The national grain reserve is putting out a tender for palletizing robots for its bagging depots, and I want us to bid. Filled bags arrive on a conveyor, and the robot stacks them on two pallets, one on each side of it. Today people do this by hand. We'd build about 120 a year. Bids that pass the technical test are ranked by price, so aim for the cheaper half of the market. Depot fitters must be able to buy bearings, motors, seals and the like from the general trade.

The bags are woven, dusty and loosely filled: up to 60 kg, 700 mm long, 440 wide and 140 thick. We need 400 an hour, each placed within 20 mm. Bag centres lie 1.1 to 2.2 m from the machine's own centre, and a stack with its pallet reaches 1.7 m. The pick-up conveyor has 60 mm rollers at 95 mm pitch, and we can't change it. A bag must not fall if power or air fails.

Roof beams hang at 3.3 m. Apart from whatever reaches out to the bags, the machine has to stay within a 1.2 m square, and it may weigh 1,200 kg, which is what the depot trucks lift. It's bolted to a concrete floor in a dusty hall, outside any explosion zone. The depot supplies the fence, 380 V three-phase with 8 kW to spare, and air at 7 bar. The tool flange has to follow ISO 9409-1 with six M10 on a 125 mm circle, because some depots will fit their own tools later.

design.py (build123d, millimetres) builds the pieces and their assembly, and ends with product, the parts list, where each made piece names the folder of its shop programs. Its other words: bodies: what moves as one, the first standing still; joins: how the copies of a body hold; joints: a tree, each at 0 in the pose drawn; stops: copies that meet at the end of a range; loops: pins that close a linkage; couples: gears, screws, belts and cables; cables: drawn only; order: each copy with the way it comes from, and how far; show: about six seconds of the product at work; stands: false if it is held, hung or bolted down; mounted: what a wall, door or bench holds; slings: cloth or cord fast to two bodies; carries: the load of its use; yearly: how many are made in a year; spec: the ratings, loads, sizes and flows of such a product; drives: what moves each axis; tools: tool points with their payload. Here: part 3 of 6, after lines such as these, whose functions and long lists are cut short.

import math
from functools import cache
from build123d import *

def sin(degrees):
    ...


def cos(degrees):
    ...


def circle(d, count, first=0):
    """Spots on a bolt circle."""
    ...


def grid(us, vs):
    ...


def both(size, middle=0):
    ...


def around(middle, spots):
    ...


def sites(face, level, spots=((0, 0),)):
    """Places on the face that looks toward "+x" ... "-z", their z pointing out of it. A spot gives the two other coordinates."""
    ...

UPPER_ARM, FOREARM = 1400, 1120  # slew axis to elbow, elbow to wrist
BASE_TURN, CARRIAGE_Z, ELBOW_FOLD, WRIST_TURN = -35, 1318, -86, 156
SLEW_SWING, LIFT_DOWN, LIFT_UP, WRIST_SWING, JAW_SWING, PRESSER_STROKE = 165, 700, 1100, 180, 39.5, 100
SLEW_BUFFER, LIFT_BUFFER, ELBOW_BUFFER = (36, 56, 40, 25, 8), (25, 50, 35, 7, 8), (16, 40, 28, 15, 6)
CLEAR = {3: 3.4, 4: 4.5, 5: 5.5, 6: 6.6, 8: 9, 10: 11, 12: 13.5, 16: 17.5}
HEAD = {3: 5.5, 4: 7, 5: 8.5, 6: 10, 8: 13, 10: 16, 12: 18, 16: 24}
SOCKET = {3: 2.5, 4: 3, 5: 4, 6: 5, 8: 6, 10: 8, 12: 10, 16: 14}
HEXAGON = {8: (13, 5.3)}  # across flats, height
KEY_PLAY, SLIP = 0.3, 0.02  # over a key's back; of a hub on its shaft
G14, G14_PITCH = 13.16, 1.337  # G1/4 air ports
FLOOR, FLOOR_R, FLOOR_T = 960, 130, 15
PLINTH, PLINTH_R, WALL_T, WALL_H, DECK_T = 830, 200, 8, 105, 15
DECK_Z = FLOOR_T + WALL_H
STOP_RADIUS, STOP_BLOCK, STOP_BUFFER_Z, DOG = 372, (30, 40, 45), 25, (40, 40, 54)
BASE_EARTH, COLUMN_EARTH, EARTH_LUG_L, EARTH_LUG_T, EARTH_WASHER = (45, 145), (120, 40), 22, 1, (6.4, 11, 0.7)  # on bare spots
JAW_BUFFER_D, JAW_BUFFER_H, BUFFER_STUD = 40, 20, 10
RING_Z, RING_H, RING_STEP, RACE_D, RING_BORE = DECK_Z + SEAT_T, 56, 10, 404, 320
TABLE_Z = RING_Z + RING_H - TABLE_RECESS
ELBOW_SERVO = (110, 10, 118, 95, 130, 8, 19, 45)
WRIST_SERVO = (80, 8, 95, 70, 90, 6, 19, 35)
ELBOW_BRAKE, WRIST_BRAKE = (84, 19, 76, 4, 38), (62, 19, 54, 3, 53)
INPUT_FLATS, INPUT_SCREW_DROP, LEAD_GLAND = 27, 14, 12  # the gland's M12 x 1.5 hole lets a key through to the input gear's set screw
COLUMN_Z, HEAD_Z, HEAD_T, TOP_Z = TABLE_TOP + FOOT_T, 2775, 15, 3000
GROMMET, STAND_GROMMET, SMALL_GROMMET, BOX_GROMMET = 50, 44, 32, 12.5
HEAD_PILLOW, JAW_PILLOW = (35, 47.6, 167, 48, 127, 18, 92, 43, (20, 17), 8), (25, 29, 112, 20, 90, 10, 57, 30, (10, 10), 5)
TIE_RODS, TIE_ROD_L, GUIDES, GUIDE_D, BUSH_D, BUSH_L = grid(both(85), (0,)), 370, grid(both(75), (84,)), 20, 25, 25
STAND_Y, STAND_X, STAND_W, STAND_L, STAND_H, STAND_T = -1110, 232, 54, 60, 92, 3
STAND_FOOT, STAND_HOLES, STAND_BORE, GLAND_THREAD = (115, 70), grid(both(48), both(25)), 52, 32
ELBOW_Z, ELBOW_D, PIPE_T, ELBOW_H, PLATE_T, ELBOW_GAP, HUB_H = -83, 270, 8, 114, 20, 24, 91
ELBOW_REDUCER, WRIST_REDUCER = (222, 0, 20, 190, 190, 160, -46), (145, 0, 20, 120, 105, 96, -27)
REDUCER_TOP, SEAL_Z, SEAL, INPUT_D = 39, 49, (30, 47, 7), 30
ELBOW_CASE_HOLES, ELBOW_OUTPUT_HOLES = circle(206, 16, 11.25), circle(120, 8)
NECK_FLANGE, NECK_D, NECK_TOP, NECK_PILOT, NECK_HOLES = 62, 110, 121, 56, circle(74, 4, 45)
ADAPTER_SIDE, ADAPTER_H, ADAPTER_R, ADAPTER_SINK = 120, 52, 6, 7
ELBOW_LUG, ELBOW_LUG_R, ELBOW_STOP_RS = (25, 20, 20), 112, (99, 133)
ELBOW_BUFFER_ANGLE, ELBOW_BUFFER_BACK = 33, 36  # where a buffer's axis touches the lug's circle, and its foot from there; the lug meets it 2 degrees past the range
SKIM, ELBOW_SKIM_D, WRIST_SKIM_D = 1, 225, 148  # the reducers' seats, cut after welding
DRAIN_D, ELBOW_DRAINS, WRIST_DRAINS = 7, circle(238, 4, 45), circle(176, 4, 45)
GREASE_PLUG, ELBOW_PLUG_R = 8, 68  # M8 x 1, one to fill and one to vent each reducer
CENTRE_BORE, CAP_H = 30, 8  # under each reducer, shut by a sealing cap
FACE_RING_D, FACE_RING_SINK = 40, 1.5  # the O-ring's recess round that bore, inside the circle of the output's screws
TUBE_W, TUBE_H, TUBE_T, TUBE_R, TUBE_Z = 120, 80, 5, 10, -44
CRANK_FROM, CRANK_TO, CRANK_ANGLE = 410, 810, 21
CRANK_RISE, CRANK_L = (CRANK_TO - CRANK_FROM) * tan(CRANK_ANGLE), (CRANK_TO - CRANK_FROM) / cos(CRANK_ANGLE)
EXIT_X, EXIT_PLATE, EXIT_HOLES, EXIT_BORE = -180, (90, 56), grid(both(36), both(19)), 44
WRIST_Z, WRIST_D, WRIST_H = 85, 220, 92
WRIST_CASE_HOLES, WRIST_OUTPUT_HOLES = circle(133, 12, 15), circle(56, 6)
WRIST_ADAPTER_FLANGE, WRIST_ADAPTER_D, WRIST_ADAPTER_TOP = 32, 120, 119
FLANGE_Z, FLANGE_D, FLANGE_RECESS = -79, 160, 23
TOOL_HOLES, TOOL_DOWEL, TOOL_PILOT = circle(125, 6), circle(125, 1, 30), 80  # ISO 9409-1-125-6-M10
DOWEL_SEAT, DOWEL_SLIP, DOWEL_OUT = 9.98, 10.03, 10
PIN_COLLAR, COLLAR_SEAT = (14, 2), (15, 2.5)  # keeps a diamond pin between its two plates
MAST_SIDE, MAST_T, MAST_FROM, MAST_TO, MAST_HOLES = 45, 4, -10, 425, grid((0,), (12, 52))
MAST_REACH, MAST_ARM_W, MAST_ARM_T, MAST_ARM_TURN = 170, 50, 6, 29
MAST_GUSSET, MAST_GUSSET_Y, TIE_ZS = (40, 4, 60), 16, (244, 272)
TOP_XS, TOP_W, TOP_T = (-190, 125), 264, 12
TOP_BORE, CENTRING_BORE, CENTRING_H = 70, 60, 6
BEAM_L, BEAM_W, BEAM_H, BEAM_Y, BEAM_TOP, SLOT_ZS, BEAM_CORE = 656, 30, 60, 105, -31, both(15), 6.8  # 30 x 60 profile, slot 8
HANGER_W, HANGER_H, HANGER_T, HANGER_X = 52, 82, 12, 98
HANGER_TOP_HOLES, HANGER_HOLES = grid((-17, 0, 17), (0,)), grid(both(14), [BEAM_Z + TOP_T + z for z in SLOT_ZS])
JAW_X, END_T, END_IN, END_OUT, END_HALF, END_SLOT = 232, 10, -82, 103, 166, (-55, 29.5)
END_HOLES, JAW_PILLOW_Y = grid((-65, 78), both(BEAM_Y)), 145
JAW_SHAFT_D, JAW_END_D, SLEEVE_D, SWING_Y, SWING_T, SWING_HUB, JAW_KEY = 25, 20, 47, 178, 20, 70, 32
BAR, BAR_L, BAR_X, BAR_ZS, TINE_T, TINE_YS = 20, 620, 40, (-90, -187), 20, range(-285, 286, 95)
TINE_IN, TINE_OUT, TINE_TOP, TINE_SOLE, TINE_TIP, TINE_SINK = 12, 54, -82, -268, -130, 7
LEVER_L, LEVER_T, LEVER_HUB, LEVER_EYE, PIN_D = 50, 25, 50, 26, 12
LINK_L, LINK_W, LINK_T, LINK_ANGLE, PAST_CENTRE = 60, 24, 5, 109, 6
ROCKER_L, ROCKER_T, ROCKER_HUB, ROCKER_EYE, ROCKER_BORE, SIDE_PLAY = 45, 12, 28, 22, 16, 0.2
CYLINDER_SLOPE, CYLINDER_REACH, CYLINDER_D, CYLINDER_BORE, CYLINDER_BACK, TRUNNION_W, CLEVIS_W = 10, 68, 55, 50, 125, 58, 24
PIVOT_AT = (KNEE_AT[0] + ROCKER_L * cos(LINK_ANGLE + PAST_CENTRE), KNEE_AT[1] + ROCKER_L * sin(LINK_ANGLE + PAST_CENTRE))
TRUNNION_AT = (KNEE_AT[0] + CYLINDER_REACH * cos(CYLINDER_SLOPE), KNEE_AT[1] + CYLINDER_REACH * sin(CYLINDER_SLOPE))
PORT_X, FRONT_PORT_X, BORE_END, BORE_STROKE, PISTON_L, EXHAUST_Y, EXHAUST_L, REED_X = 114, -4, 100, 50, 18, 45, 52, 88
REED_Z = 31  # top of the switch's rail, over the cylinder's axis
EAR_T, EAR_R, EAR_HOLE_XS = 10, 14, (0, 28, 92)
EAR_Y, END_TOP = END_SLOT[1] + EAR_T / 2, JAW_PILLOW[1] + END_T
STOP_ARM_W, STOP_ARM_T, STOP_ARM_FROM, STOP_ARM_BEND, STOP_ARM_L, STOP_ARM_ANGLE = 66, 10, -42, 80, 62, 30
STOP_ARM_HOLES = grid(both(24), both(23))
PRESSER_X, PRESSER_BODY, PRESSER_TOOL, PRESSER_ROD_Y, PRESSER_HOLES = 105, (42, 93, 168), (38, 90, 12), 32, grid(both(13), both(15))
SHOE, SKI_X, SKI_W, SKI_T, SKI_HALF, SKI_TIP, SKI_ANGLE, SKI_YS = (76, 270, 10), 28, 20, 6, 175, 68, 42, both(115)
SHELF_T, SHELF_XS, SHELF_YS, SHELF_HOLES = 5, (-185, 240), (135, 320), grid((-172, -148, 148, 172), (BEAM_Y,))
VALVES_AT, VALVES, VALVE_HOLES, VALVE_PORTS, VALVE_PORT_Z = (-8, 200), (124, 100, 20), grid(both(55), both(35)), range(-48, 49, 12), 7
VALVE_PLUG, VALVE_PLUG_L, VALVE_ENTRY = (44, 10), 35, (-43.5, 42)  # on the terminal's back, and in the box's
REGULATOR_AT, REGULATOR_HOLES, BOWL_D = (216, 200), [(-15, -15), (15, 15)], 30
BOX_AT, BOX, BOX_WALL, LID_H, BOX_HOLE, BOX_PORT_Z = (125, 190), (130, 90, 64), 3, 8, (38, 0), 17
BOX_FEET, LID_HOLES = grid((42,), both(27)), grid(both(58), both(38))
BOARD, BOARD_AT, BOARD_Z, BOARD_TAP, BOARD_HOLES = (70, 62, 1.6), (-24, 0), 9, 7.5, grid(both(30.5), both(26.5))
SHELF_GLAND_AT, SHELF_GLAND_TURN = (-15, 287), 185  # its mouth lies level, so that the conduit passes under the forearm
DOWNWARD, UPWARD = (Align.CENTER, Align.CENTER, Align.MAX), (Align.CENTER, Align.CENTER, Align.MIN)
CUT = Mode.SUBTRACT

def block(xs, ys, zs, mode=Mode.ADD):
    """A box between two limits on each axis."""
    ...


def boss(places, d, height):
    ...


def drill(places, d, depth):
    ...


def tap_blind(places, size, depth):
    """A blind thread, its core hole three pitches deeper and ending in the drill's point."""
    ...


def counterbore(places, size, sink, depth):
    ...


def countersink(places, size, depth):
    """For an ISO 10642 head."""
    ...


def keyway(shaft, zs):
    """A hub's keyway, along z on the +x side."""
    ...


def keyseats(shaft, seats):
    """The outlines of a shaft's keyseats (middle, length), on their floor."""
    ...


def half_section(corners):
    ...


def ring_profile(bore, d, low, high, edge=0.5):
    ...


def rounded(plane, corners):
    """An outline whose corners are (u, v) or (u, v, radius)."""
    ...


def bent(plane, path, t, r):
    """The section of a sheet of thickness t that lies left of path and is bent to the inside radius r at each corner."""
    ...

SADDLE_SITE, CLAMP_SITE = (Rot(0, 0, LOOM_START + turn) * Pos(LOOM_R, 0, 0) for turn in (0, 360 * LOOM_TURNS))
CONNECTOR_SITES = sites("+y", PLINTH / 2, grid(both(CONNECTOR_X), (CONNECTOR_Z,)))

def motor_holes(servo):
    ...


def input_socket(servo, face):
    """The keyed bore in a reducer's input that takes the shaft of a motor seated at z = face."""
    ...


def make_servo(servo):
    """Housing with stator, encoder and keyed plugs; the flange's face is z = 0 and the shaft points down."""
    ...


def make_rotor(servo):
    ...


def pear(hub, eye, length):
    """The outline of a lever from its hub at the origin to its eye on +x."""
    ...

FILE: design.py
def face_ring_recess(face, chamfer):
    """The mouth of a centre bore, from the bore out to the face that the reducer's output lies on."""
    return [(CENTRE_BORE / 2, face - FACE_RING_SINK, chamfer), (FACE_RING_D / 2, face - FACE_RING_SINK), (FACE_RING_D / 2, face)]


def floor_profile(bore, d, seat_d, seat, rim, back, sealed=False):
    """A plate that is welded into a housing of the diameter d: the levels of the reducer's seat, of the rim round it and of its back."""
    r, lead_in = d / 2 - PIPE_T - 0.1, [0.5] * (abs(rim - seat) > SKIM)
    mouth = face_ring_recess(seat, 1) if sealed else [(bore / 2, seat, 1)]
    return [*mouth, (seat_d / 2, seat), (seat_d / 2, rim, *lead_in), (r, rim, 1), (r, back, 1), (bore / 2, back, 1)]


ELBOW_FLOOR = (ELBOW_REDUCER[3] + 0.04, ELBOW_D, ELBOW_SKIM_D, 0, SKIM, -PLATE_T)
HUB_PLATE = (CENTRE_BORE, ELBOW_D, ELBOW_REDUCER[5] + 0.04, ELBOW_REDUCER[6] + PLATE_T + ELBOW_GAP, 0, -PLATE_T)
WRIST_FLOOR = (WRIST_REDUCER[3] + 0.04, WRIST_D, WRIST_SKIM_D, 0, SKIM, -PLATE_T)


def make_elbow_floor():
    with BuildPart() as plate:
        revolve(half_section(floor_profile(*ELBOW_FLOOR)), Axis.Z)
        drill(sites("+z", 0, ELBOW_CASE_HOLES), 8, PLATE_T)
        drill(sites("+z", SKIM, ELBOW_DRAINS), DRAIN_D, PLATE_T + SKIM)
    return plate.part


def make_hub_plate():
    with BuildPart() as plate:
        revolve(half_section(floor_profile(*HUB_PLATE, sealed=True)), Axis.Z)
        drill(sites("-z", -PLATE_T, ELBOW_OUTPUT_HOLES), CLEAR[12], PLATE_T)
        drill(sites("-z", -PLATE_T, ELBOW_DRAINS), DRAIN_D, PLATE_T)
    return plate.part


def make_wrist_floor():
    with BuildPart() as plate:
        revolve(half_section(floor_profile(*WRIST_FLOOR)), Axis.Z)
        drill(sites("+z", 0, WRIST_CASE_HOLES), 6, PLATE_T)
        drill(sites("+z", SKIM, WRIST_DRAINS), DRAIN_D, PLATE_T + SKIM)
    return plate.part


def make_elbow_lug():
    with BuildPart() as lug:
        Box(*ELBOW_LUG, align=UPWARD)
    return lug.part


ELBOW_BUFFERS = [Rot(0, 0, side * ELBOW_BUFFER_ANGLE) * sites(face, -side * ELBOW_BUFFER_BACK, [(ELBOW_LUG_R, -ELBOW_GAP / 2)])[0] for side, face in ((-1, "-y"), (1, "+y"))]


def make_elbow_stop():
    """A piece of a ring about the elbow's axis, under the housing's floor, with a buffer on each end."""
    inside, outside = ELBOW_STOP_RS
    with BuildPart() as stop:
        with BuildSketch():
            Circle(outside)
            Circle(inside, mode=CUT)
        extrude(amount=-PLATE_T)
        for face in ELBOW_BUFFERS:
            split(bisect_by=Plane(face), keep=Keep.BOTTOM)
        tap_blind(ELBOW_BUFFERS, ELBOW_BUFFER[4], BUFFER_STUD + 2)
    return stop.part


O_RING_Z, O_RING_CORD = 31, 2


def reducer_case(reducer):
    """The pin wheel of a cycloidal reducer, with its mounting flange and an O-ring groove."""
    flange, low, high, lower, upper, output, face = reducer
    bore, groove = output / 2 + 0.05, upper / 2 - 1.6
    foot = [(bore, face + 5), (lower / 2, face + 5, 1), (lower / 2, low)]
    with BuildPart() as case:
        revolve(half_section([*foot, (flange / 2, low, 1), (flange / 2, high, 1), (upper / 2, high), (upper / 2, O_RING_Z - 1.4), (groove, O_RING_Z - 1.4),
                              (groove, O_RING_Z + 1.4), (upper / 2, O_RING_Z + 1.4), (upper / 2, REDUCER_TOP, 1), (bore, REDUCER_TOP)]), Axis.Z)
    return case.part


ELBOW_OUTPUT_TAPS = sites("-z", ELBOW_REDUCER[6], ELBOW_OUTPUT_HOLES)
WRIST_OUTPUT_TAPS = sites("-z", WRIST_REDUCER[6], WRIST_OUTPUT_HOLES)


def make_elbow_reducer():
    with BuildPart() as case:
        add(reducer_case(ELBOW_REDUCER))
        drill(sites("+z", ELBOW_REDUCER[2], ELBOW_CASE_HOLES), CLEAR[8], ELBOW_REDUCER[2])
    return case.part


def make_wrist_reducer():
    with BuildPart() as case:
        add(reducer_case(WRIST_REDUCER))
        drill(sites("+z", WRIST_REDUCER[2], WRIST_CASE_HOLES), CLEAR[6], WRIST_REDUCER[2])
    return case.part


def reducer_output(reducer, taps, size):
    """The carrier is open along its axis; an O-ring on its face keeps the grease from the screws."""
    r, face = reducer[5] / 2, reducer[6]
    with BuildPart() as carrier:
        revolve(half_section([(INPUT_D / 2 + 0.05, face), (r, face, 0.5), (r, REDUCER_TOP - 3, 1), (INPUT_D / 2 + 0.05, REDUCER_TOP - 3)]), Axis.Z)
        drill(taps, size, 22)
    return carrier.part


def make_elbow_output():
    return reducer_output(ELBOW_REDUCER, ELBOW_OUTPUT_TAPS, 12)


def make_wrist_output():
    return reducer_output(WRIST_REDUCER, WRIST_OUTPUT_TAPS, 8)


ELBOW_FLANGE_Z = NECK_TOP + ADAPTER_H
INPUT_WALL = (INPUT_D - ELBOW_SERVO[6]) / 2


def input_screw(face):
    return sites("-x", -INPUT_D / 2, [(0, face - INPUT_SCREW_DROP)])


def input_gear(servo, brake, face):
    """The reducer's long input gear: it hangs on the motor's shaft by a set screw, and two flats turn the brake's disc."""
    with BuildPart() as gear:
        revolve(half_section([(0, -10), (INPUT_D / 2, -10, 1), (INPUT_D / 2, face - 6, 1), (0, face - 6)]), Axis.Z)
        input_socket(servo, face)
        drill(input_screw(face), 5, INPUT_WALL + 1)
        for side in (-1, 1):
            block(both(INPUT_D), (side * INPUT_FLATS / 2, side * INPUT_D), (face - brake[4] + 5, face), CUT)
    return gear.part


def make_elbow_input():
    return input_gear(ELBOW_SERVO, ELBOW_BRAKE, ELBOW_FLANGE_Z)


def make_wrist_input():
    return input_gear(WRIST_SERVO, WRIST_BRAKE, WRIST_ADAPTER_TOP)


DISC_ZS = (12, 15)


def brake_holes(brake):
    return circle(brake[2], 3, 30)


def make_brake(brake):
    """Magnet, springs, armature and plate, round the room for the disc."""
    d, height, bolts, screw, _ = brake
    bore, room = INPUT_D / 2 + 1, bolts / 2 - screw
    with BuildPart() as body:
        revolve(half_section([(bore, 0), (d / 2, 0, 0.5), (d / 2, height, 0.5), (bore, height), (bore, DISC_ZS[1]), (room, DISC_ZS[1]), (room, DISC_ZS[0]), (bore, DISC_ZS[0])]), Axis.Z)
        drill(sites("+z", height, brake_holes(brake)), CLEAR[screw], height)
    return body.part


def make_brake_disc(brake):
    with BuildPart() as disc:
        with BuildSketch(Plane.XY.offset(DISC_ZS[0])):
            Circle(INPUT_D / 2 + 0.02)
            Rectangle(2 * INPUT_D, INPUT_FLATS + 0.04, mode=Mode.INTERSECT)
        bore = extrude(amount=DISC_ZS[1] - DISC_ZS[0], mode=Mode.PRIVATE)
        boss(sites("+z", DISC_ZS[0] + 0.05), brake[2] - 2 * brake[3] - 1, DISC_ZS[1] - DISC_ZS[0] - 0.1)
        add(bore, mode=CUT)
    return disc.part


def make_o_ring(d):
    with BuildPart() as ring:
        Torus((d - O_RING_CORD) / 2, O_RING_CORD / 2)
    return ring.part


def face_ring(reducer):
    return Pos(0, 0, reducer[6] - FACE_RING_SINK + O_RING_CORD / 2) * make_o_ring(FACE_RING_D)


def make_sealing_cap():
    r = CENTRE_BORE / 2 + 0.15
    with BuildPart() as cap:
        revolve(half_section([(0, -CAP_H), (r, -CAP_H, 0.5), (r, 0), (r - 2, 0), (r - 2, 2 - CAP_H), (0, 2 - CAP_H)]), Axis.Z)
    return cap.part


def make_shaft_seal():
    bore, d, width = SEAL
    with BuildPart() as seal:
        revolve(half_section([(bore / 2, 2), (bore / 2 + 2, 1), (bore / 2 + 2, width - 2), (d / 2 - 2, width - 2), (d / 2 - 2, 0), (d / 2, 0), (d / 2, width, 0.5), (bore / 2, width)]), Axis.Z)
    return seal.part


def grease_room(reducer, low):
    """An adapter's inside, downward from its top: the shaft's passage, the seal's seat and the bore over the reducer."""
    spigot = reducer[4] / 2 + 0.02
    return [(20, SEAL_Z + SEAL[2]), (SEAL[1] / 2, SEAL_Z + SEAL[2]), (SEAL[1] / 2, SEAL_Z, 0.5), (spigot, SEAL_Z), (spigot, low, 1)]


ELBOW_NECK = [(ELBOW_REDUCER[0] / 2, ELBOW_REDUCER[2], 0.5), (ELBOW_REDUCER[0] / 2, NECK_FLANGE, 0.5), (NECK_D / 2, NECK_FLANGE), (NECK_D / 2, NECK_TOP, 0.5), (NECK_PILOT / 2 - 0.02, NECK_TOP),
              (NECK_PILOT / 2 - 0.02, NECK_TOP + 4, 0.5), (20, NECK_TOP + 4, 0.5), *grease_room(ELBOW_REDUCER, ELBOW_REDUCER[2])]
ADAPTER_FLOOR, WRIST_ADAPTER_FLOOR = ADAPTER_H - ELBOW_BRAKE[4], WRIST_ADAPTER_TOP - WRIST_BRAKE[4]
ADAPTER_BORE = [(NECK_PILOT / 2, 0, 0.5), (NECK_PILOT / 2, ADAPTER_FLOOR), (ELBOW_SERVO[3] / 2 + 0.02, ADAPTER_FLOOR), (ELBOW_SERVO[3] / 2 + 0.02, ADAPTER_H, 0.5)]
WRIST_ADAPTER = [(WRIST_REDUCER[0] / 2, WRIST_REDUCER[2], 0.5), (WRIST_REDUCER[0] / 2, WRIST_ADAPTER_FLANGE, 0.5), (WRIST_ADAPTER_D / 2, WRIST_ADAPTER_FLANGE),
                 (WRIST_ADAPTER_D / 2, WRIST_ADAPTER_TOP, 1), (WRIST_SERVO[3] / 2 + 0.02, WRIST_ADAPTER_TOP, 0.5), (WRIST_SERVO[3] / 2 + 0.02, WRIST_ADAPTER_FLOOR),
                 (20, WRIST_ADAPTER_FLOOR), *grease_room(WRIST_REDUCER, WRIST_REDUCER[2])]
ADAPTER_HEAD = [(ADAPTER_SIDE, 0), (ADAPTER_SIDE, ADAPTER_H), *ADAPTER_BORE[::-1]]
ELBOW_PLUGS = sites("+z", NECK_FLANGE, grid(both(ELBOW_PLUG_R), (0,)))
WRIST_PLUGS = [Rot(0, 0, turn) * sites("+x", WRIST_ADAPTER_D / 2, [(0, (REDUCER_TOP + SEAL_Z) / 2)])[0] for turn in (0, 180)]
ELBOW_LEAD, WRIST_LEAD = sites("+y", ADAPTER_SIDE / 2, [(0, ADAPTER_H - INPUT_SCREW_DROP)]), sites("-y", -WRIST_ADAPTER_D / 2, [(0, WRIST_ADAPTER_TOP - INPUT_SCREW_DROP)])


def make_grease_plug():
    with BuildPart() as plug:
        revolve(half_section([(0, -GREASE_PLUG), (GREASE_PLUG / 2, -GREASE_PLUG, 0.5), (GREASE_PLUG / 2, 0), (0, 0)]), Axis.Z)
        extrude(socket(4, 0, 4), 4, mode=CUT)
    return plug.part


def make_elbow_neck():
    with BuildPart() as neck:
        revolve(half_section(ELBOW_NECK), Axis.Z)
        drill(sites("+z", NECK_FLANGE, ELBOW_CASE_HOLES), CLEAR[8], NECK_FLANGE - ELBOW_REDUCER[2])
        tap_blind(sites("+z", NECK_TOP, NECK_HOLES), 6, 15)
        drill(ELBOW_PLUGS, GREASE_PLUG, NECK_FLANGE - SEAL_Z)
    return neck.part


def make_elbow_adapter():
    with BuildPart() as head:
        with BuildSketch():
            RectangleRounded(ADAPTER_SIDE, ADAPTER_SIDE, ADAPTER_R)
        extrude(amount=ADAPTER_H)
        revolve(half_section(ADAPTER_HEAD), Axis.Z, mode=Mode.INTERSECT)
        counterbore(sites("+z", ADAPTER_FLOOR, NECK_HOLES), 6, ADAPTER_SINK, ADAPTER_FLOOR)
        drill(sites("+z", ADAPTER_FLOOR, brake_holes(ELBOW_BRAKE)), ELBOW_BRAKE[3], ADAPTER_FLOOR)
        drill(ELBOW_LEAD, LEAD_GLAND, ADAPTER_SIDE / 2)
        tap_blind(sites("+z", ADAPTER_H, motor_holes(ELBOW_SERVO)), 8, 18)
    return head.part


def make_wrist_adapter():
    with BuildPart() as adapter:
        revolve(half_section(WRIST_ADAPTER), Axis.Z)
        drill(sites("+z", WRIST_ADAPTER_FLANGE, WRIST_CASE_HOLES), CLEAR[6], WRIST_ADAPTER_FLANGE - WRIST_REDUCER[2])
        tap_blind(sites("+z", WRIST_ADAPTER_TOP, motor_holes(WRIST_SERVO)), 6, 14)
        tap_blind(sites("+z", WRIST_ADAPTER_FLOOR, brake_holes(WRIST_BRAKE)), WRIST_BRAKE[3], 8)
        drill(WRIST_PLUGS, GREASE_PLUG, 9)
        drill(WRIST_LEAD, LEAD_GLAND, WRIST_ADAPTER_D / 2)
    return adapter.part


def make_elbow_motor():
    return make_servo(ELBOW_SERVO)


def make_elbow_rotor():
    return make_rotor(ELBOW_SERVO)


def make_wrist_motor():
    return make_servo(WRIST_SERVO)


def make_wrist_rotor():
    return make_rotor(WRIST_SERVO)


def forearm_tube(start, end, start_mitre=0, end_mitre=0):
    """A length of the forearm's tube along x; a mitre moves the top of that end toward +x."""
    with BuildPart() as tube:
        with BuildSketch(Plane.YZ.offset(start - TUBE_H)):
            RectangleRounded(TUBE_W, TUBE_H, TUBE_R)
            RectangleRounded(TUBE_W - 2 * TUBE_T, TUBE_H - 2 * TUBE_T, TUBE_R - TUBE_T, mode=CUT)
        extrude(amount=end - start + 2 * TUBE_H)
        split(bisect_by=Plane((start, 0, 0), z_dir=(cos(start_mitre), 0, -sin(start_mitre))), keep=Keep.TOP)
        split(bisect_by=Plane((end, 0, 0), z_dir=(cos(end_mitre), 0, -sin(end_mitre))), keep=Keep.BOTTOM)
    return tube.part


def saddle_tip(d):
    """How near to a housing's axis the tube is sawn before its saddle is milled."""
    return round(math.sqrt(d * d - TUBE_W * TUBE_W) / 2) + 1


def make_forearm_root():
    with BuildPart() as tube:
        add(forearm_tube(saddle_tip(ELBOW_D), CRANK_FROM, end_mitre=-CRANK_ANGLE / 2))
        Cylinder(ELBOW_D / 2, 2 * TUBE_H, mode=CUT)
        drill(sites("+z", TUBE_H / 2, [(STAND_X, 0)]), STAND_BORE, TUBE_T)
        drill(sites("+z", TUBE_H / 2, [(STAND_X + x, y) for x, y in STAND_HOLES]), 5, TUBE_T)
    return tube.part


def make_forearm_crank():
    return forearm_tube(0, CRANK_L, CRANK_ANGLE / 2, CRANK_ANGLE / 2)


EXIT_SITES = sites("+z", TUBE_H / 2, [(EXIT_X, 0)]) + sites("-y", -TUBE_W / 2, [(EXIT_X, 0)])


def make_forearm_end():
    with BuildPart() as tube:
        add(forearm_tube(CRANK_TO - FOREARM, -saddle_tip(WRIST_D), start_mitre=-CRANK_ANGLE / 2))
        Cylinder(WRIST_D / 2, 2 * TUBE_H, mode=CUT)
        drill(EXIT_SITES, EXIT_BORE, TUBE_T)
        drill([place * Pos(*spot) for place in EXIT_SITES for spot in EXIT_HOLES], 5, TUBE_T)
    return tube.part


def make_mast():
    """An angle about its corner; the leg along y is screwed to the wrist housing."""
    with BuildPart() as mast:
        extrude(rounded(Plane.XY.offset(MAST_FROM), [(0, 0), (MAST_SIDE, 0), (MAST_SIDE, MAST_T), (MAST_T, MAST_T), (MAST_T, MAST_SIDE), (0, MAST_SIDE)]), MAST_TO - MAST_FROM)
        drill(sites("-x", 0, [(MAST_SIDE / 2 + y, z) for y, z in MAST_HOLES]), CLEAR[6], MAST_T)
    return mast.part


def make_mast_arm():
    with BuildPart() as arm:
        with BuildSketch():
            with Locations((MAST_REACH / 2, 0)):
                SlotCenterToCenter(MAST_REACH, MAST_ARM_W)
            RectangleRounded(MAST_ARM_W, MAST_ARM_W, 3)
            with Locations((MAST_REACH, 0)):
                Circle(GLAND_THREAD / 2 + 0.25, mode=CUT)
        extrude(amount=MAST_ARM_T)
    return arm.part


def make_mast_gusset():
    length, t, height = MAST_GUSSET
    with BuildPart() as gusset:
        extrude(rounded(Plane.XZ, [(0, 0), (0, -height), (6, -height, 2), (length, -6, 2), (length, 0)]), -t)
    return gusset.part


def make_cable_tie():
    """Round the mast and the two lines on its back."""
    inside = rounded(Plane.XY, [(0, 0), (MAST_SIDE, 0), (MAST_SIDE, MAST_T), (MAST_T, MAST_SIDE), (0, MAST_SIDE), (-12, MAST_SIDE / 2 + 8, 4), (-12, MAST_SIDE / 2 - 8, 4)])
    with BuildPart() as tie:
        with BuildSketch():
            add(inside)
            offset(amount=1)
            add(inside, mode=CUT)
        extrude(amount=2.3, both=True)
        block((4, 10), (-6, -1), both(3.5))
    return tie.part


FLANGE_TOP = WRIST_REDUCER[6] - FLANGE_Z
WRIST_FLANGE = [(TOOL_PILOT / 2, 0, 1), (FLANGE_D / 2, 0, 1),
                (FLANGE_D / 2, 48, 1.5), (55, 48), (55, FLANGE_TOP + 2, 0.5), (WRIST_REDUCER[5] / 2 + 0.02, FLANGE_TOP + 2, 0.5), (WRIST_REDUCER[5] / 2 + 0.02, FLANGE_TOP),
                *face_ring_recess(FLANGE_TOP, 0.5)[::-1], (CENTRE_BORE / 2, FLANGE_RECESS, 0.5), (TOOL_PILOT / 2, FLANGE_RECESS)]


def make_wrist_flange():
    with BuildPart() as flange:
        revolve(half_section(WRIST_FLANGE), Axis.Z)
        drill(sites("+z", FLANGE_TOP, WRIST_OUTPUT_HOLES), CLEAR[8], FLANGE_TOP - FLANGE_RECESS)
        tap_blind(sites("-z", 0, TOOL_HOLES), 10, 21)
        drill(sites("-z", 0, TOOL_DOWEL), DOWEL_SEAT, 48)
    return flange.part

# ================================================================ gripper
HANGER_SPOTS = grid(both(HANGER_X), both(BEAM_Y + BEAM_W / 2 + HANGER_T / 2))
HANGER_TOP_SCREWS = [(x + dx, y) for x, y in HANGER_SPOTS for dx, _ in HANGER_TOP_HOLES]
PRESSER_SCREWS = [(x + dx, dy) for x in both(PRESSER_X) for dx, dy in PRESSER_HOLES]


def make_top_plate():
    with BuildPart() as plate:
        with BuildSketch():
            with Locations((sum(TOP_XS) / 2, 0)):
                RectangleRounded(TOP_XS[1] - TOP_XS[0], TOP_W, 2)
            Circle(TOP_BORE / 2, mode=CUT)
        extrude(amount=-TOP_T)
        drill(sites("+z", 0, TOOL_HOLES), CLEAR[10], TOP_T)
        drill(sites("+z", 0, TOOL_DOWEL), DOWEL_SLIP, TOP_T)
        drill(sites("+z", 0, HANGER_TOP_SCREWS), CLEAR[6], TOP_T)
        countersink(sites("+z", 0, PRESSER_SCREWS), 6, TOP_T)
    return plate.part


CENTRING_RING = [(CENTRING_BORE / 2, 1 - TOP_T, 0.5), (TOP_BORE / 2 + 0.04, 1 - TOP_T, 1), (TOP_BORE / 2 + 0.04, 0), (TOOL_PILOT / 2 - 0.04, 0),
                 (TOOL_PILOT / 2 - 0.04, CENTRING_H, 1), (CENTRING_BORE / 2, CENTRING_H, 0.5)]


def make_centring_ring():
    """Pressed into the top plate, it centres the gripper in the flange's recess."""
    with BuildPart() as ring:
        revolve(half_section(CENTRING_RING), Axis.Z)
    return ring.part


def make_hanger():
    with BuildPart() as hanger:
        Box(HANGER_W, HANGER_T, HANGER_H, align=DOWNWARD)
        tap_blind(sites("+z", 0, HANGER_TOP_HOLES), 6, 15)
        drill(sites("+y", HANGER_T / 2, HANGER_HOLES), CLEAR[6], HANGER_T)
    return hanger.part


T_SLOT = [(4.1, 0), (4.1, -2.5), (8.25, -2.5), (8.25, -6), (4.5, -9)]
BEAM_SLOTS = [Pos(side * BEAM_W / 2, z) * Rot(0, 0, -90 * side) for side in (-1, 1) for z in SLOT_ZS] + [Pos(0, BEAM_H / 2), Pos(0, -BEAM_H / 2) * Rot(0, 0, 180)]


def beam_section():
    with BuildSketch() as outline:
        RectangleRounded(BEAM_W, BEAM_H, 2)
        with Locations(*BEAM_SLOTS):
            Polygon(*T_SLOT, *[(-u, v) for u, v in T_SLOT[::-1]], align=None, mode=CUT)
        with Locations(*grid((0,), SLOT_ZS)):
            Circle(BEAM_CORE / 2, mode=CUT)
        RectangleRounded(24, 9, 2, mode=CUT)
    return outline.sketch


def make_beam():
    with BuildPart() as beam:
        extrude(Plane.YZ * beam_section(), BEAM_L / 2, both=True)
    return beam.part


def make_beam_cap():
    with BuildPart() as cap:
        with BuildSketch():
            RectangleRounded(BEAM_W, BEAM_H, 2)
        extrude(amount=3)
        boss(sites("-z", 0, grid((0,), SLOT_ZS)), BEAM_CORE + 0.08, 8)
    return cap.part


def make_t_nut():
    """Slid in along x; the beam's face is z = 0."""
    with BuildPart() as nut:
        block(both(8), both(7.9), (-5.9, -2.5))
        block(both(8), both(3.95), (-2.5, -0.4))
        drill(sites("+z", 0), 6, 6)
    return nut.part


JAW_PILLOW_BOLTS = grid(both(JAW_PILLOW[4] / 2), both(JAW_PILLOW_Y))
EAR_SCREWS = grid(EAR_HOLE_XS, both(EAR_Y))
STOP_ARM_SCREWS = [(x, side * (SWING_Y + y)) for side in (-1, 1) for x, y in STOP_ARM_HOLES if y < 0]


def make_end_plate():
    """Carries one jaw; its origin lies over the jaw's shaft, and the toggle comes up through its slot."""
    with BuildPart() as plate:
        with BuildSketch():
            with Locations(((END_IN + END_OUT) / 2, 0)):
                RectangleRounded(END_OUT - END_IN, 2 * END_HALF, 4)
            with Locations((END_OUT, 0)):
                RectangleRounded(2 * (END_OUT - END_SLOT[0]), 2 * END_SLOT[1], 8, mode=CUT)
            with Locations(*grid((END_OUT,), both(SWING_Y))):
                RectangleRounded(2 * (END_OUT - STOP_ARM_BEND + 6), STOP_ARM_W + 4, 5, mode=CUT)
        extrude(amount=-END_T)
        drill(sites("+z", 0, END_HOLES), CLEAR[6], END_T)
        drill(sites("+z", 0, JAW_PILLOW_BOLTS), 8, END_T)
        drill(sites("+z", 0, STOP_ARM_SCREWS), 6, END_T)
        drill(sites("+z", 0, EAR_SCREWS), CLEAR[5], END_T)
    return plate.part


JAW_SHAFT = [(0, -SWING_Y - SWING_T / 2), (JAW_END_D / 2, -SWING_Y - SWING_T / 2, 1), (JAW_END_D / 2, SWING_T / 2 - SWING_Y), (JAW_SHAFT_D / 2, SWING_T / 2 - SWING_Y, 0.5),
             (JAW_SHAFT_D / 2, SWING_Y - SWING_T / 2, 0.5), (JAW_END_D / 2, SWING_Y - SWING_T / 2), (JAW_END_D / 2, SWING_Y + SWING_T / 2, 1), (0, SWING_Y + SWING_T / 2)]


def make_jaw_shaft():
    with BuildPart() as shaft:
        revolve(half_section(JAW_SHAFT), Axis.Z)
        extrude(keyseats(JAW_SHAFT_D, [(0, JAW_KEY)]), JAW_SHAFT_D, mode=CUT)
    return shaft.part


LEVER_SET_SCREW = sites("-x", -LEVER_HUB / 2)


def lever_blank():
    with BuildPart() as lever:
        extrude(pear(LEVER_HUB, LEVER_EYE, LEVER_L), LEVER_T / 2, both=True)
    return lever.part


def make_jaw_lever():
    with BuildPart() as lever:
        add(lever_blank())
        drill(sites("+z", LEVER_T / 2), JAW_SHAFT_D + SLIP, LEVER_T)
        drill(sites("+z", LEVER_T / 2, [(LEVER_L, 0)]), PIN_D, LEVER_T)
        keyway(JAW_SHAFT_D, both(LEVER_T))
        drill(LEVER_SET_SCREW, 6, LEVER_HUB / 2)
    return lever.part


def make_toggle_link():
    with BuildPart() as link:
        with BuildSketch():
            with Locations((LINK_L / 2, 0)):
                SlotCenterToCenter(LINK_L, LINK_W)
        extrude(amount=LINK_T / 2, both=True)
        drill(sites("+z", LINK_T / 2, [(0, 0), (LINK_L, 0)]), PIN_D, LINK_T)
    return link.part


def make_rocker():
    with BuildPart() as rocker:
        extrude(pear(ROCKER_HUB, ROCKER_EYE, ROCKER_L), ROCKER_T / 2, both=True)
        drill(sites("+z", ROCKER_T / 2), ROCKER_BORE, ROCKER_T)
        drill(sites("+z", ROCKER_T / 2, [(ROCKER_L, 0)]), PIN_D, ROCKER_T)
    return rocker.part


AXLE_HALF, AXLE_END, JOURNAL_R, ROCKER_SEAT_R = END_SLOT[1] - SIDE_PLAY, END_SLOT[1] + EAR_T, PIN_D / 2 - 0.025, ROCKER_BORE / 2 + 0.025
ROCKER_AXLE = [(0, -AXLE_END), (JOURNAL_R, -AXLE_END, 0.5), (JOURNAL_R, -AXLE_HALF), (9.5, -AXLE_HALF, 0.5), (9.5, -ROCKER_T / 2), (ROCKER_SEAT_R, -ROCKER_T / 2),
               (ROCKER_SEAT_R, ROCKER_T / 2), (7.5, ROCKER_T / 2 + 2), (7.5, AXLE_HALF, 0.5), (JOURNAL_R, AXLE_HALF), (JOURNAL_R, AXLE_END, 0.5), (0, AXLE_END)]


def make_rocker_axle():
    """The rocker is pressed on up to the collar; the ends turn in the ears."""
    with BuildPart() as axle:
        revolve(half_section(ROCKER_AXLE), Axis.Z)
    return axle.part


PIN_GRIP = LEVER_T + 2 * (SIDE_PLAY + LINK_T)
PIN_GROOVE, PIN_GROOVE_W, PIN_GROOVE_R = -PIN_GRIP / 2 - 0.05, 1.15, 4.5
CLEVIS_PIN = [(0, PIN_GROOVE - 4), (JOURNAL_R, PIN_GROOVE - 4, 0.5), (JOURNAL_R, PIN_GROOVE - PIN_GROOVE_W), (PIN_GROOVE_R, PIN_GROOVE - PIN_GROOVE_W),
              (PIN_GROOVE_R, PIN_GROOVE), (JOURNAL_R, PIN_GROOVE),
              (JOURNAL_R, PIN_GRIP / 2), (8.5, PIN_GRIP / 2), (8.5, PIN_GRIP / 2 + 3, 0.5), (0, PIN_GRIP / 2 + 3)]


def make_clevis_pin():
    with BuildPart() as pin:
        revolve(half_section(CLEVIS_PIN), Axis.Z)
    return pin.part


def make_e_clip():
    with BuildPart() as clip:
        with BuildSketch():
            Circle(9.25)
            Circle(4.5, mode=CUT)
            Rectangle(10, 7.6, align=(Align.MIN, Align.CENTER), mode=CUT)
        extrude(amount=1.1)
    return clip.part


SWING_OUT, SWING_NOTCH, SWING_FOOT = 76, BAR_X + BAR / 2, BAR_ZS[1] - 8


def make_swing_arm():
    """About its shaft, x outward; the tine bars lie against its inner edge."""
    r, shelf = SWING_HUB / 2, BAR_ZS[0] + BAR / 2
    with BuildPart() as arm:
        extrude(rounded(Plane.XZ, [(r * cos(35), r * sin(35)), (SWING_OUT, -46, 20), (SWING_OUT, -126, 20), (SWING_OUT - 8, -153, 20), (SWING_OUT - 8, SWING_FOOT, 3),
                                   (SWING_NOTCH, SWING_FOOT), (SWING_NOTCH, shelf), (24, shelf), (20, -44, 20), (r * cos(245), r * sin(245))]), SWING_T / 2, both=True)
        boss(sites("+y", -SWING_T / 2), SWING_HUB, SWING_T)
        drill(sites("+y", SWING_T / 2), SLEEVE_D, SWING_T)
        counterbore(sites("+x", SWING_OUT, [(0, BAR_ZS[0])]), 6, 8, SWING_OUT - SWING_NOTCH)
        drill(sites("+x", SWING_OUT - 8, [(0, BAR_ZS[1])]), CLEAR[6], SWING_OUT - 8 - SWING_NOTCH)
    return arm.part


def make_expanding_sleeve():
    """As tightened: its cones have spread it 0.04 into the arm and on to the shaft."""
    with BuildPart() as sleeve:
        revolve(half_section(ring_profile(JAW_END_D - 0.04, SLEEVE_D + 0.04, -SWING_T / 2, SWING_T / 2)), Axis.Z)
        heads = circle((JAW_END_D + SLEEVE_D) / 2, 8)
        boss(sites("+z", SWING_T / 2, heads), 10, 6)
        with BuildSketch(Plane.XY.offset(SWING_T / 2 + 6)):
            with Locations(*heads):
                RegularPolygon(2.5, 6, major_radius=False)
        extrude(amount=-4, mode=CUT)
    return sleeve.part


def make_upper_bar():
    with BuildPart() as bar:
        Box(BAR, BAR_L, BAR)
        drill(sites("+x", BAR / 2, grid([*TINE_YS, *both(SWING_Y)], (0,))), 6, BAR)
    return bar.part


def make_lower_bar():
    with BuildPart() as bar:
        Box(BAR, BAR_L, BAR)
        drill(sites("+x", BAR / 2, grid(both(SWING_Y), (0,))), 6, BAR)
        drill(sites("+z", BAR / 2, grid((0,), TINE_YS)), CLEAR[6], BAR)
    return bar.part


def make_tine():
    back, step = BAR_X - BAR / 2, BAR_ZS[1] - BAR / 2
    with BuildPart() as tine:
        extrude(rounded(Plane.XZ, [(TINE_IN, TINE_TOP, 3), (back, TINE_TOP), (back, step), (TINE_OUT, step, 2), (TINE_OUT, TINE_SOLE, 24), (TINE_TIP - 8, TINE_SOLE, 2),
                                   (-98, TINE_SOLE + 20, 30), (TINE_IN, TINE_SOLE + 26, 12)]), TINE_T / 2, both=True)
        counterbore(sites("-x", TINE_IN, [(0, BAR_ZS[0])]), 6, TINE_SINK, back - TINE_IN)
        tap_blind(sites("+z", step, [(BAR_X, 0)]), 6, 17)
    return tine.part


def make_trunnion_ear():
    """Carries the cylinder's trunnion and the rocker's axle."""
    trunnion, pivot = ([(x + EAR_R * cos(a), z + EAR_R * sin(a)) for a in angles] for (x, z), angles in ((TRUNNION_AT, (-25, 125)), (PIVOT_AT, (45, 172))))
    with BuildPart() as ear:
        extrude(rounded(Plane.XZ, [(EAR_HOLE_XS[0] - 10, END_TOP), (END_OUT, END_TOP), *trunnion, (66, END_TOP + 24, 15), *pivot]), EAR_T / 2, both=True)
        boss(sites("+y", -EAR_T / 2, [TRUNNION_AT, PIVOT_AT]), 2 * EAR_R, EAR_T)
        drill(sites("+y", EAR_T / 2, [TRUNNION_AT, PIVOT_AT]), PIN_D, EAR_T)
        tap_blind(sites("-z", END_TOP, grid(EAR_HOLE_XS, (0,))), 5, 12)
    return ear.part


EXHAUST_PORT, CYLINDER_PORT = sites("+y", TRUNNION_W / 2, [(PORT_X, 0)]), sites("-z", -TRUNNION_W / 2, [(FRONT_PORT_X, 0)])
JAW_REED = sites("+z", REED_Z, [(REED_X, 0)])


def make_jaw_cylinder():
    """About its trunnions, the rod leaving toward -x; air through the front head's port shuts the jaw, through the rear cap's opens it."""
    half = TRUNNION_W / 2
    with BuildPart() as case:
        with BuildSketch(Plane.YZ.offset(-20)):
            RectangleRounded(TRUNNION_W, TRUNNION_W, 18)
        extrude(amount=32)
        boss(sites("+x", 0), CYLINDER_D, CYLINDER_BACK)
        boss(sites("+x", PORT_X - 11), TRUNNION_W - 1, CYLINDER_BACK - PORT_X + 11)
        boss(sites("+y", -half - EAR_T - 1), PIN_D - 0.05, TRUNNION_W + 2 * EAR_T + 2)
        boss([place * Rot(180, 0, 0) for place in EXHAUST_PORT + CYLINDER_PORT], 19, 8)
        block(both(14, REED_X), both(4), (20, REED_Z))
        drill(sites("+x", BORE_END), CYLINDER_BORE, BORE_STROKE + PISTON_L)
        drill(sites("-x", FRONT_PORT_X - 4), 22, BORE_END - BORE_STROKE)
        drill(sites("-x", -20), 16.08, 20)
        drill(sites("-x", BORE_END), 8, PORT_X + 4 - BORE_END)
        drill(EXHAUST_PORT + CYLINDER_PORT, 6, half)
        drill(EXHAUST_PORT + CYLINDER_PORT, G14, 10)
        drill(JAW_REED, 3, 3.8)
    return case.part


def make_jaw_rod():
    """Piston, rod and clevis, the piston against the rear cap."""
    eye = -CYLINDER_REACH
    with BuildPart() as rod:
        boss(sites("-x", BORE_END), 16, BORE_END - eye - 34)
        boss(sites("-x", BORE_END), CYLINDER_BORE - 0.08, PISTON_L)
        with BuildSketch(Plane.XZ):
            with Locations((eye + 13, 0)):
                RectangleRounded(52, CLEVIS_W, 6)
        extrude(amount=CLEVIS_W / 2, both=True)
        block((eye - 20, eye + 31), both(ROCKER_T / 2 + 0.15), both(CLEVIS_W), CUT)
        with BuildSketch(Plane.YZ.offset(eye + 39)):
            RegularPolygon(9.5, 6, major_radius=False)
        extrude(amount=6)
        drill(sites("+y", CLEVIS_W / 2, [(eye, 0)]), PIN_D, CLEVIS_W)
    return rod.part


EXHAUST_INLET = sites("+x", EXHAUST_L - 12, [(0, EXHAUST_Y - TRUNNION_W / 2)])


def make_exhaust_valve():
    """Its nipple points down from z = 0. The needle in its silencer sets how fast the jaw shuts."""
    silencer = sites("-x", -12, [(0, EXHAUST_Y - TRUNNION_W / 2)])
    with BuildPart() as valve:
        with BuildSketch(Plane.YZ.offset(-12)):
            with Locations((0, EXHAUST_Y - TRUNNION_W / 2 + 1)):
                RectangleRounded(30, 26, 4)
        extrude(amount=EXHAUST_L)
        boss(sites("+z", 0), 17, 6)
        boss(sites("-z", 0), G14, 8)
        boss(silencer, 13, 24)
        boss(silencer, 4, 28)  # the throttle's needle
        drill(EXHAUST_INLET, G14, 10)
    return valve.part


ELBOW_FITTING_MOUTH = sites("+x", 24, [(0, 20)])[0]


def make_elbow_fitting():
    with BuildPart() as fitting:
        with BuildSketch():
            RegularPolygon(8.5, 6, major_radius=False)
        extrude(amount=8)
        boss(sites("-z", 0), G14, 8)
        boss(sites("+z", 8), 16, 21)
        boss([ELBOW_FITTING_MOUTH * Rot(180, 0, 0)], 15, 24)
        drill([ELBOW_FITTING_MOUTH], 8.2, 14)
    return fitting.part


def make_straight_fitting():
    with BuildPart() as fitting:
        with BuildSketch():
            RegularPolygon(8.5, 6, major_radius=False)
        extrude(amount=8)
        boss(sites("-z", 0), G14, 8)
        boss(sites("+z", 8), 14, 6)
        drill(sites("+z", 14), 8.2, 12)
    return fitting.part


def make_reed_switch():
    with BuildPart() as switch:
        block(both(13), both(4), (0, 5))
        drill(sites("+z", 5), CLEAR[3], 5)
    return switch.part


STOP_ARM_KNEE = Pos(STOP_ARM_BEND, 0, END_TOP) * Rot(0, STOP_ARM_ANGLE, 0)
STOP_ARM_BUFFER = STOP_ARM_KNEE * sites("-z", 0, [(STOP_ARM_L - 22, 0)])[0]


def make_buffer_arm():
    """It has two rows of holes, so that it suits either end of a jaw."""
    tip = (STOP_ARM_KNEE * Pos(STOP_ARM_L, 0, 0)).position
    with BuildPart() as arm:
        extrude(bent(Plane.XZ, [(STOP_ARM_FROM, END_TOP), (STOP_ARM_BEND, END_TOP), (tip.X, tip.Z)], STOP_ARM_T, 16), STOP_ARM_W / 2, both=True)
        drill(sites("+z", END_TOP + STOP_ARM_T, STOP_ARM_HOLES), CLEAR[6], STOP_ARM_T)
        drill([STOP_ARM_BUFFER], 8, STOP_ARM_T)
    return arm.part


PRESSER_REED = sites("+y", PRESSER_BODY[1] / 2, [(0, 30 - PRESSER_BODY[2])])
PRESSER_PORTS = sites("-x", -PRESSER_BODY[0] / 2, grid((0,), (-35, 20 - PRESSER_BODY[2])))


def make_presser_cylinder():
    """Guided cylinder of 25 bore; it hangs from z = 0."""
    w, length, height = PRESSER_BODY
    with BuildPart() as case:
        with BuildSketch():
            RectangleRounded(w, length, 3)
            with Locations(*grid(both(w / 2), both(17))):
                Rectangle(6, 5, mode=CUT)
        extrude(amount=-height)
        boss(PRESSER_PORTS, 12, 10)
        drill(sites("-z", -height, grid((0,), both(PRESSER_ROD_Y))), 16.06, height - 4)
        drill(sites("-z", -height), 12.06, 20)
        drill(sites("-z", 20 - height), 25, PRESSER_STROKE + 14)
        drill(sites("+z", 0, PRESSER_HOLES), 6, 15)
        drill(PRESSER_REED, 3, 5)
    return case.part


def make_presser_rods():
    """Tool plate, guide rods and piston, fully out; the plate's underside is z = 0."""
    w, length, t = PRESSER_TOOL
    with BuildPart() as rods:
        with BuildSketch():
            RectangleRounded(w, length, 3)
        extrude(amount=t)
        boss(sites("+z", t, grid((0,), both(PRESSER_ROD_Y))), 16, PRESSER_STROKE + 60)
        boss(sites("+z", t), 12, PRESSER_STROKE + 20)
        boss(sites("+z", t + PRESSER_STROKE + 20), 24.94, 12)
        drill(sites("-z", 0, PRESSER_HOLES), 6, t)
    return rods.part


SKI_SCREWS = grid(both(SKI_X), SKI_YS)


def make_presser_plate():
    with BuildPart() as plate:
        with BuildSketch():
            RectangleRounded(*SHOE[:2], 6)
            with Locations(*grid((0,), both(88))):
                SlotOverall(66, 26, rotation=90, mode=CUT)
        extrude(amount=-SHOE[2])
        countersink(sites("-z", -SHOE[2], PRESSER_HOLES), 6, SHOE[2])
        drill(sites("+z", 0, SKI_SCREWS), 5, SHOE[2])
    return plate.part


def make_ski():
    tip = (SKI_HALF + SKI_TIP * cos(SKI_ANGLE), SKI_TIP * sin(SKI_ANGLE))
    with BuildPart() as ski:
        extrude(bent(Plane.YZ, [(-tip[0], tip[1]), (-SKI_HALF, 0), (SKI_HALF, 0), tip], SKI_T, 10), SKI_W / 2, both=True)
        countersink(sites("-z", 0, grid((0,), SKI_YS)), 5, SKI_T)
    return ski.part


def make_valve_shelf():
    (left, right), (front, back), lip = SHELF_XS, SHELF_YS, BEAM_Y - 13
    tongue = HANGER_X + HANGER_W / 2 + 10
    with BuildPart() as shelf:
        extrude(rounded(Plane.XY, [(left, lip, 4), (-tongue, lip, 4), (-tongue, front, 2), (tongue, front, 2), (tongue, lip, 4), (-left, lip, 4), (-left, front, 4), (right, front + 30, 10),
                                   (right, back - 80, 10), (40, back, 20), (-70, back, 20), (left, front + 30, 20)]), SHELF_T)
        drill(sites("+z", SHELF_T, SHELF_HOLES), CLEAR[6], SHELF_T)
        drill(sites("+z", SHELF_T, around(VALVES_AT, VALVE_HOLES) + around(BOX_AT, BOX_FEET)), 4, SHELF_T)
        drill(sites("+z", SHELF_T, around(REGULATOR_AT, REGULATOR_HOLES)), CLEAR[4], SHELF_T)
        drill(sites("+z", SHELF_T, [REGULATOR_AT]), BOWL_D + 1, SHELF_T)
        drill(sites("+z", SHELF_T, around(BOX_AT, [BOX_HOLE])), SMALL_GROMMET, SHELF_T)
        drill(sites("+z", SHELF_T, [SHELF_GLAND_AT]), GLAND_THREAD + 0.5, SHELF_T)
    return shelf.part


VALVE_PORT_SITES = sites("-y", -VALVES[1] / 2, grid(VALVE_PORTS, (VALVE_PORT_Z,)))


def make_valve_terminal():
    """Manifold with four 5/2 valves, push-in ports and, on its back, the coils' keyed plug."""
    w, length, height = VALVES
    with BuildPart() as terminal:
        Box(w, length, height, align=UPWARD)
        for x in (-36, -12, 12, 36):
            block(both(9, x), both(26), (height, height + 27))
            for y in both(38):
                block(both(10, x), both(11, y), (height, height + 32))
        boss(VALVE_PORT_SITES, 11, 10)
        boss(sites("+y", length / 2, [VALVE_PLUG]), 15, VALVE_PLUG_L)
        drill(sites("+z", height, VALVE_HOLES), CLEAR[4], height)
    return terminal.part


REGULATOR_PORTS = sites("+y", 20, [(0, 18)]) + sites("+x", 20, [(0, 18)])


def make_regulator():
    """Filter regulator with its bowl below, knob, gauge and pressure switch."""
    with BuildPart() as regulator:
        with BuildSketch():
            RectangleRounded(40, 40, 4)
        extrude(amount=36)
        boss(sites("+z", 36), 26, 12)
        boss(sites("+z", 48), 35, 26)
        boss(sites("-z", 0), BOWL_D, 48)
        boss(sites("-y", -20, [(0, 22)]), 14, 6)
        boss(sites("-y", -26, [(0, 22)]), 42, 20)
        drill(sites("-y", -46, [(0, 22)]), 36, 2)
        boss(REGULATOR_PORTS, 16, 12)
        drill(sites("-z", 0, REGULATOR_HOLES), 4, 10)
    return regulator.part


BOARD_SCREWS = around(BOARD_AT, BOARD_HOLES)
BOX_PORTS = sites("+y", BOX[1] / 2, [VALVE_ENTRY]) + sites("+x", BOX[0] / 2, [(0, BOX_PORT_Z)])


def make_junction_box():
    w, length, height = BOX
    with BuildPart() as box:
        with BuildSketch():
            RectangleRounded(w, length, 7)
        extrude(amount=height)
        with BuildSketch(Plane.XY.offset(BOX_WALL)):
            RectangleRounded(w - 2 * BOX_WALL, length - 2 * BOX_WALL, 4)
            with Locations(*LID_HOLES):
                Circle(5, mode=CUT)
        extrude(amount=height, mode=CUT)
        boss(sites("+z", BOX_WALL, BOARD_SCREWS), 7, BOARD_Z - BOX_WALL)
        drill(sites("+z", BOARD_Z, BOARD_SCREWS), 3, BOARD_TAP)
        drill(sites("+z", height, LID_HOLES), 4, 11)
        drill(sites("+z", BOX_WALL, BOX_FEET), CLEAR[4], BOX_WALL)
        drill(sites("+z", BOX_WALL, [BOX_HOLE]), SMALL_GROMMET + 7, BOX_WALL)
        drill(BOX_PORTS, BOX_GROMMET, BOX_WALL)
    return box.part


def make_box_lid():
    with BuildPart() as lid:
        with BuildSketch():
            RectangleRounded(*BOX[:2], 7)
        extrude(amount=LID_H)
        fillet(lid.edges().group_by(Axis.Z)[-1], 2)
        with BuildSketch():
            RectangleRounded(BOX[0] - 26, BOX[1] - 2 * BOX_WALL, 4)
        extrude(amount=LID_H - BOX_WALL, mode=CUT)
        counterbore(sites("+z", LID_H, LID_HOLES), 4, 4, LID_H)
    return lid.part


def make_terminal_board():
    with BuildPart() as board:
        Box(*BOARD, align=UPWARD)
        drill(sites("+z", BOARD[2], BOARD_HOLES), 3.2, BOARD[2])
    return board.part


# ================================================================ standard fasteners
def socket(size, top, depth):
    with BuildSketch(Plane.XY.offset(top - depth)) as outline:
        RegularPolygon(size / 2, 6, major_radius=False)
    return outline.sketch


@cache
def make_screw(standard, size, length):
    """ISO 4762 cap, ISO 7380 button, ISO 10642 countersunk and ISO 4026 set screws."""
    r, tip = size / 2, [(0, -length), (size / 2, -length, 0.4)]
    head, top, key = {
        "ISO4762": ([(r, 0), (HEAD[size] / 2, 0), (HEAD[size] / 2, size, size / 10)], size, SOCKET[size]),
        "ISO7380": ([(r, 0), (0.95 * size, 0), (0.9 * size, 0.2 * size), (0.4 * size, 0.55 * size)], 0.55 * size, 0.6 * size),
        "ISO10642": ([(r, -0.62 * size), (1.12 * size, 0)], 0, 0.6 * size),
        "ISO4026": ([(r, 0)], 0, 0.5 * size),
    }[standard]
    with BuildPart() as screw:
        revolve(half_section([*tip, *head, (0, top)]), Axis.Z)
        extrude(socket(key, top, 0.4 * size), 0.4 * size, mode=CUT)
    return screw.part


@cache
def make_bolt(size, length):
    """ISO 4017, threaded up to its hexagon."""
    flats, height = HEXAGON[size]
    with BuildPart() as bolt:
        revolve(half_section([(0, -length), (size / 2, -length, 0.4), (size / 2, 0), (0, 0)]), Axis.Z)
        extrude(socket(flats, 0, 0), height)
    return bolt.part


def make_tie_rod():
    with BuildPart() as rod:
        Cylinder(8, TIE_ROD_L, align=DOWNWARD)
    return rod.part


def make_nut(size, flats, hexagon, height):
    """ISO 7040, with a nylon insert."""
    with BuildPart() as nut:
        extrude(socket(flats, 0, 0), hexagon)
        boss(sites("+z", 0), 0.9 * flats, height)
        drill(sites("+z", height), size, height)
    return nut.part


def make_plain_nut(size, flats, height):
    with BuildPart() as nut:
        extrude(socket(flats, 0, 0), height)
        drill(sites("+z", height), size, height)
    return nut.part


def make_washer(bore, outside, t):
    with BuildPart() as washer:
        boss(sites("+z", 0), outside, t)
        drill(sites("+z", t), bore, t)
    return washer.part


def make_dowel():
    """Pressed in along +z."""
    with BuildPart() as pin:
        revolve(half_section([(0, 0), (5, 0, 1), (5, 24, 1), (0, 24)]), Axis.Z)
    return pin.part


def make_diamond_pin():
    """Relieved along x, toward the round dowel, so that the two holes' distance needn't be exact."""
    with BuildPart() as pin:
        add(make_dowel())
        boss(sites("+z", DOWEL_OUT + COLLAR_SEAT[1] - PIN_COLLAR[1]), *PIN_COLLAR)
        with BuildSketch():
            Circle(6)
            Polygon((4, 0), (0, 7.6), (-4, 0), (0, -7.6), align=None, mode=CUT)
        extrude(amount=DOWEL_OUT, mode=CUT)
    return pin.part


# ================================================================ where the pieces stand
def on(frames, places):
    return [frame * place for frame in frames for place in places]


def placed(piece, places):
    return [place * piece for place in places]


def lifted(places, height):
    return on(places, [Pos(0, 0, height)])


def ends(distance, turn=Rot(0, 180, 0)):
    """Two places on the z axis that face away from each other."""
    return [Pos(0, 0, distance), Pos(0, 0, -distance) * turn]


HERE, FLIP, HALF_TURN = Location(), Rot(180, 0, 0), Rot(0, 0, 180)
BASE = Rot(0, 0, BASE_TURN)
WALL, DECK, RING = (BASE * Pos(0, 0, z) for z in (FLOOR_T, DECK_Z, RING_Z))
SLEW_STOP, CONNECTORS = DECK * Pos(0, STOP_RADIUS, DECK_T), on([WALL], CONNECTOR_SITES)
SADDLE, TABLE = WALL * SADDLE_SITE, Pos(0, 0, TABLE_Z)
EARTHS = [WALL * Pos(*BASE_EARTH, 0), Pos(*COLUMN_EARTH, COLUMN_Z) * Rot(0, 0, 90)]
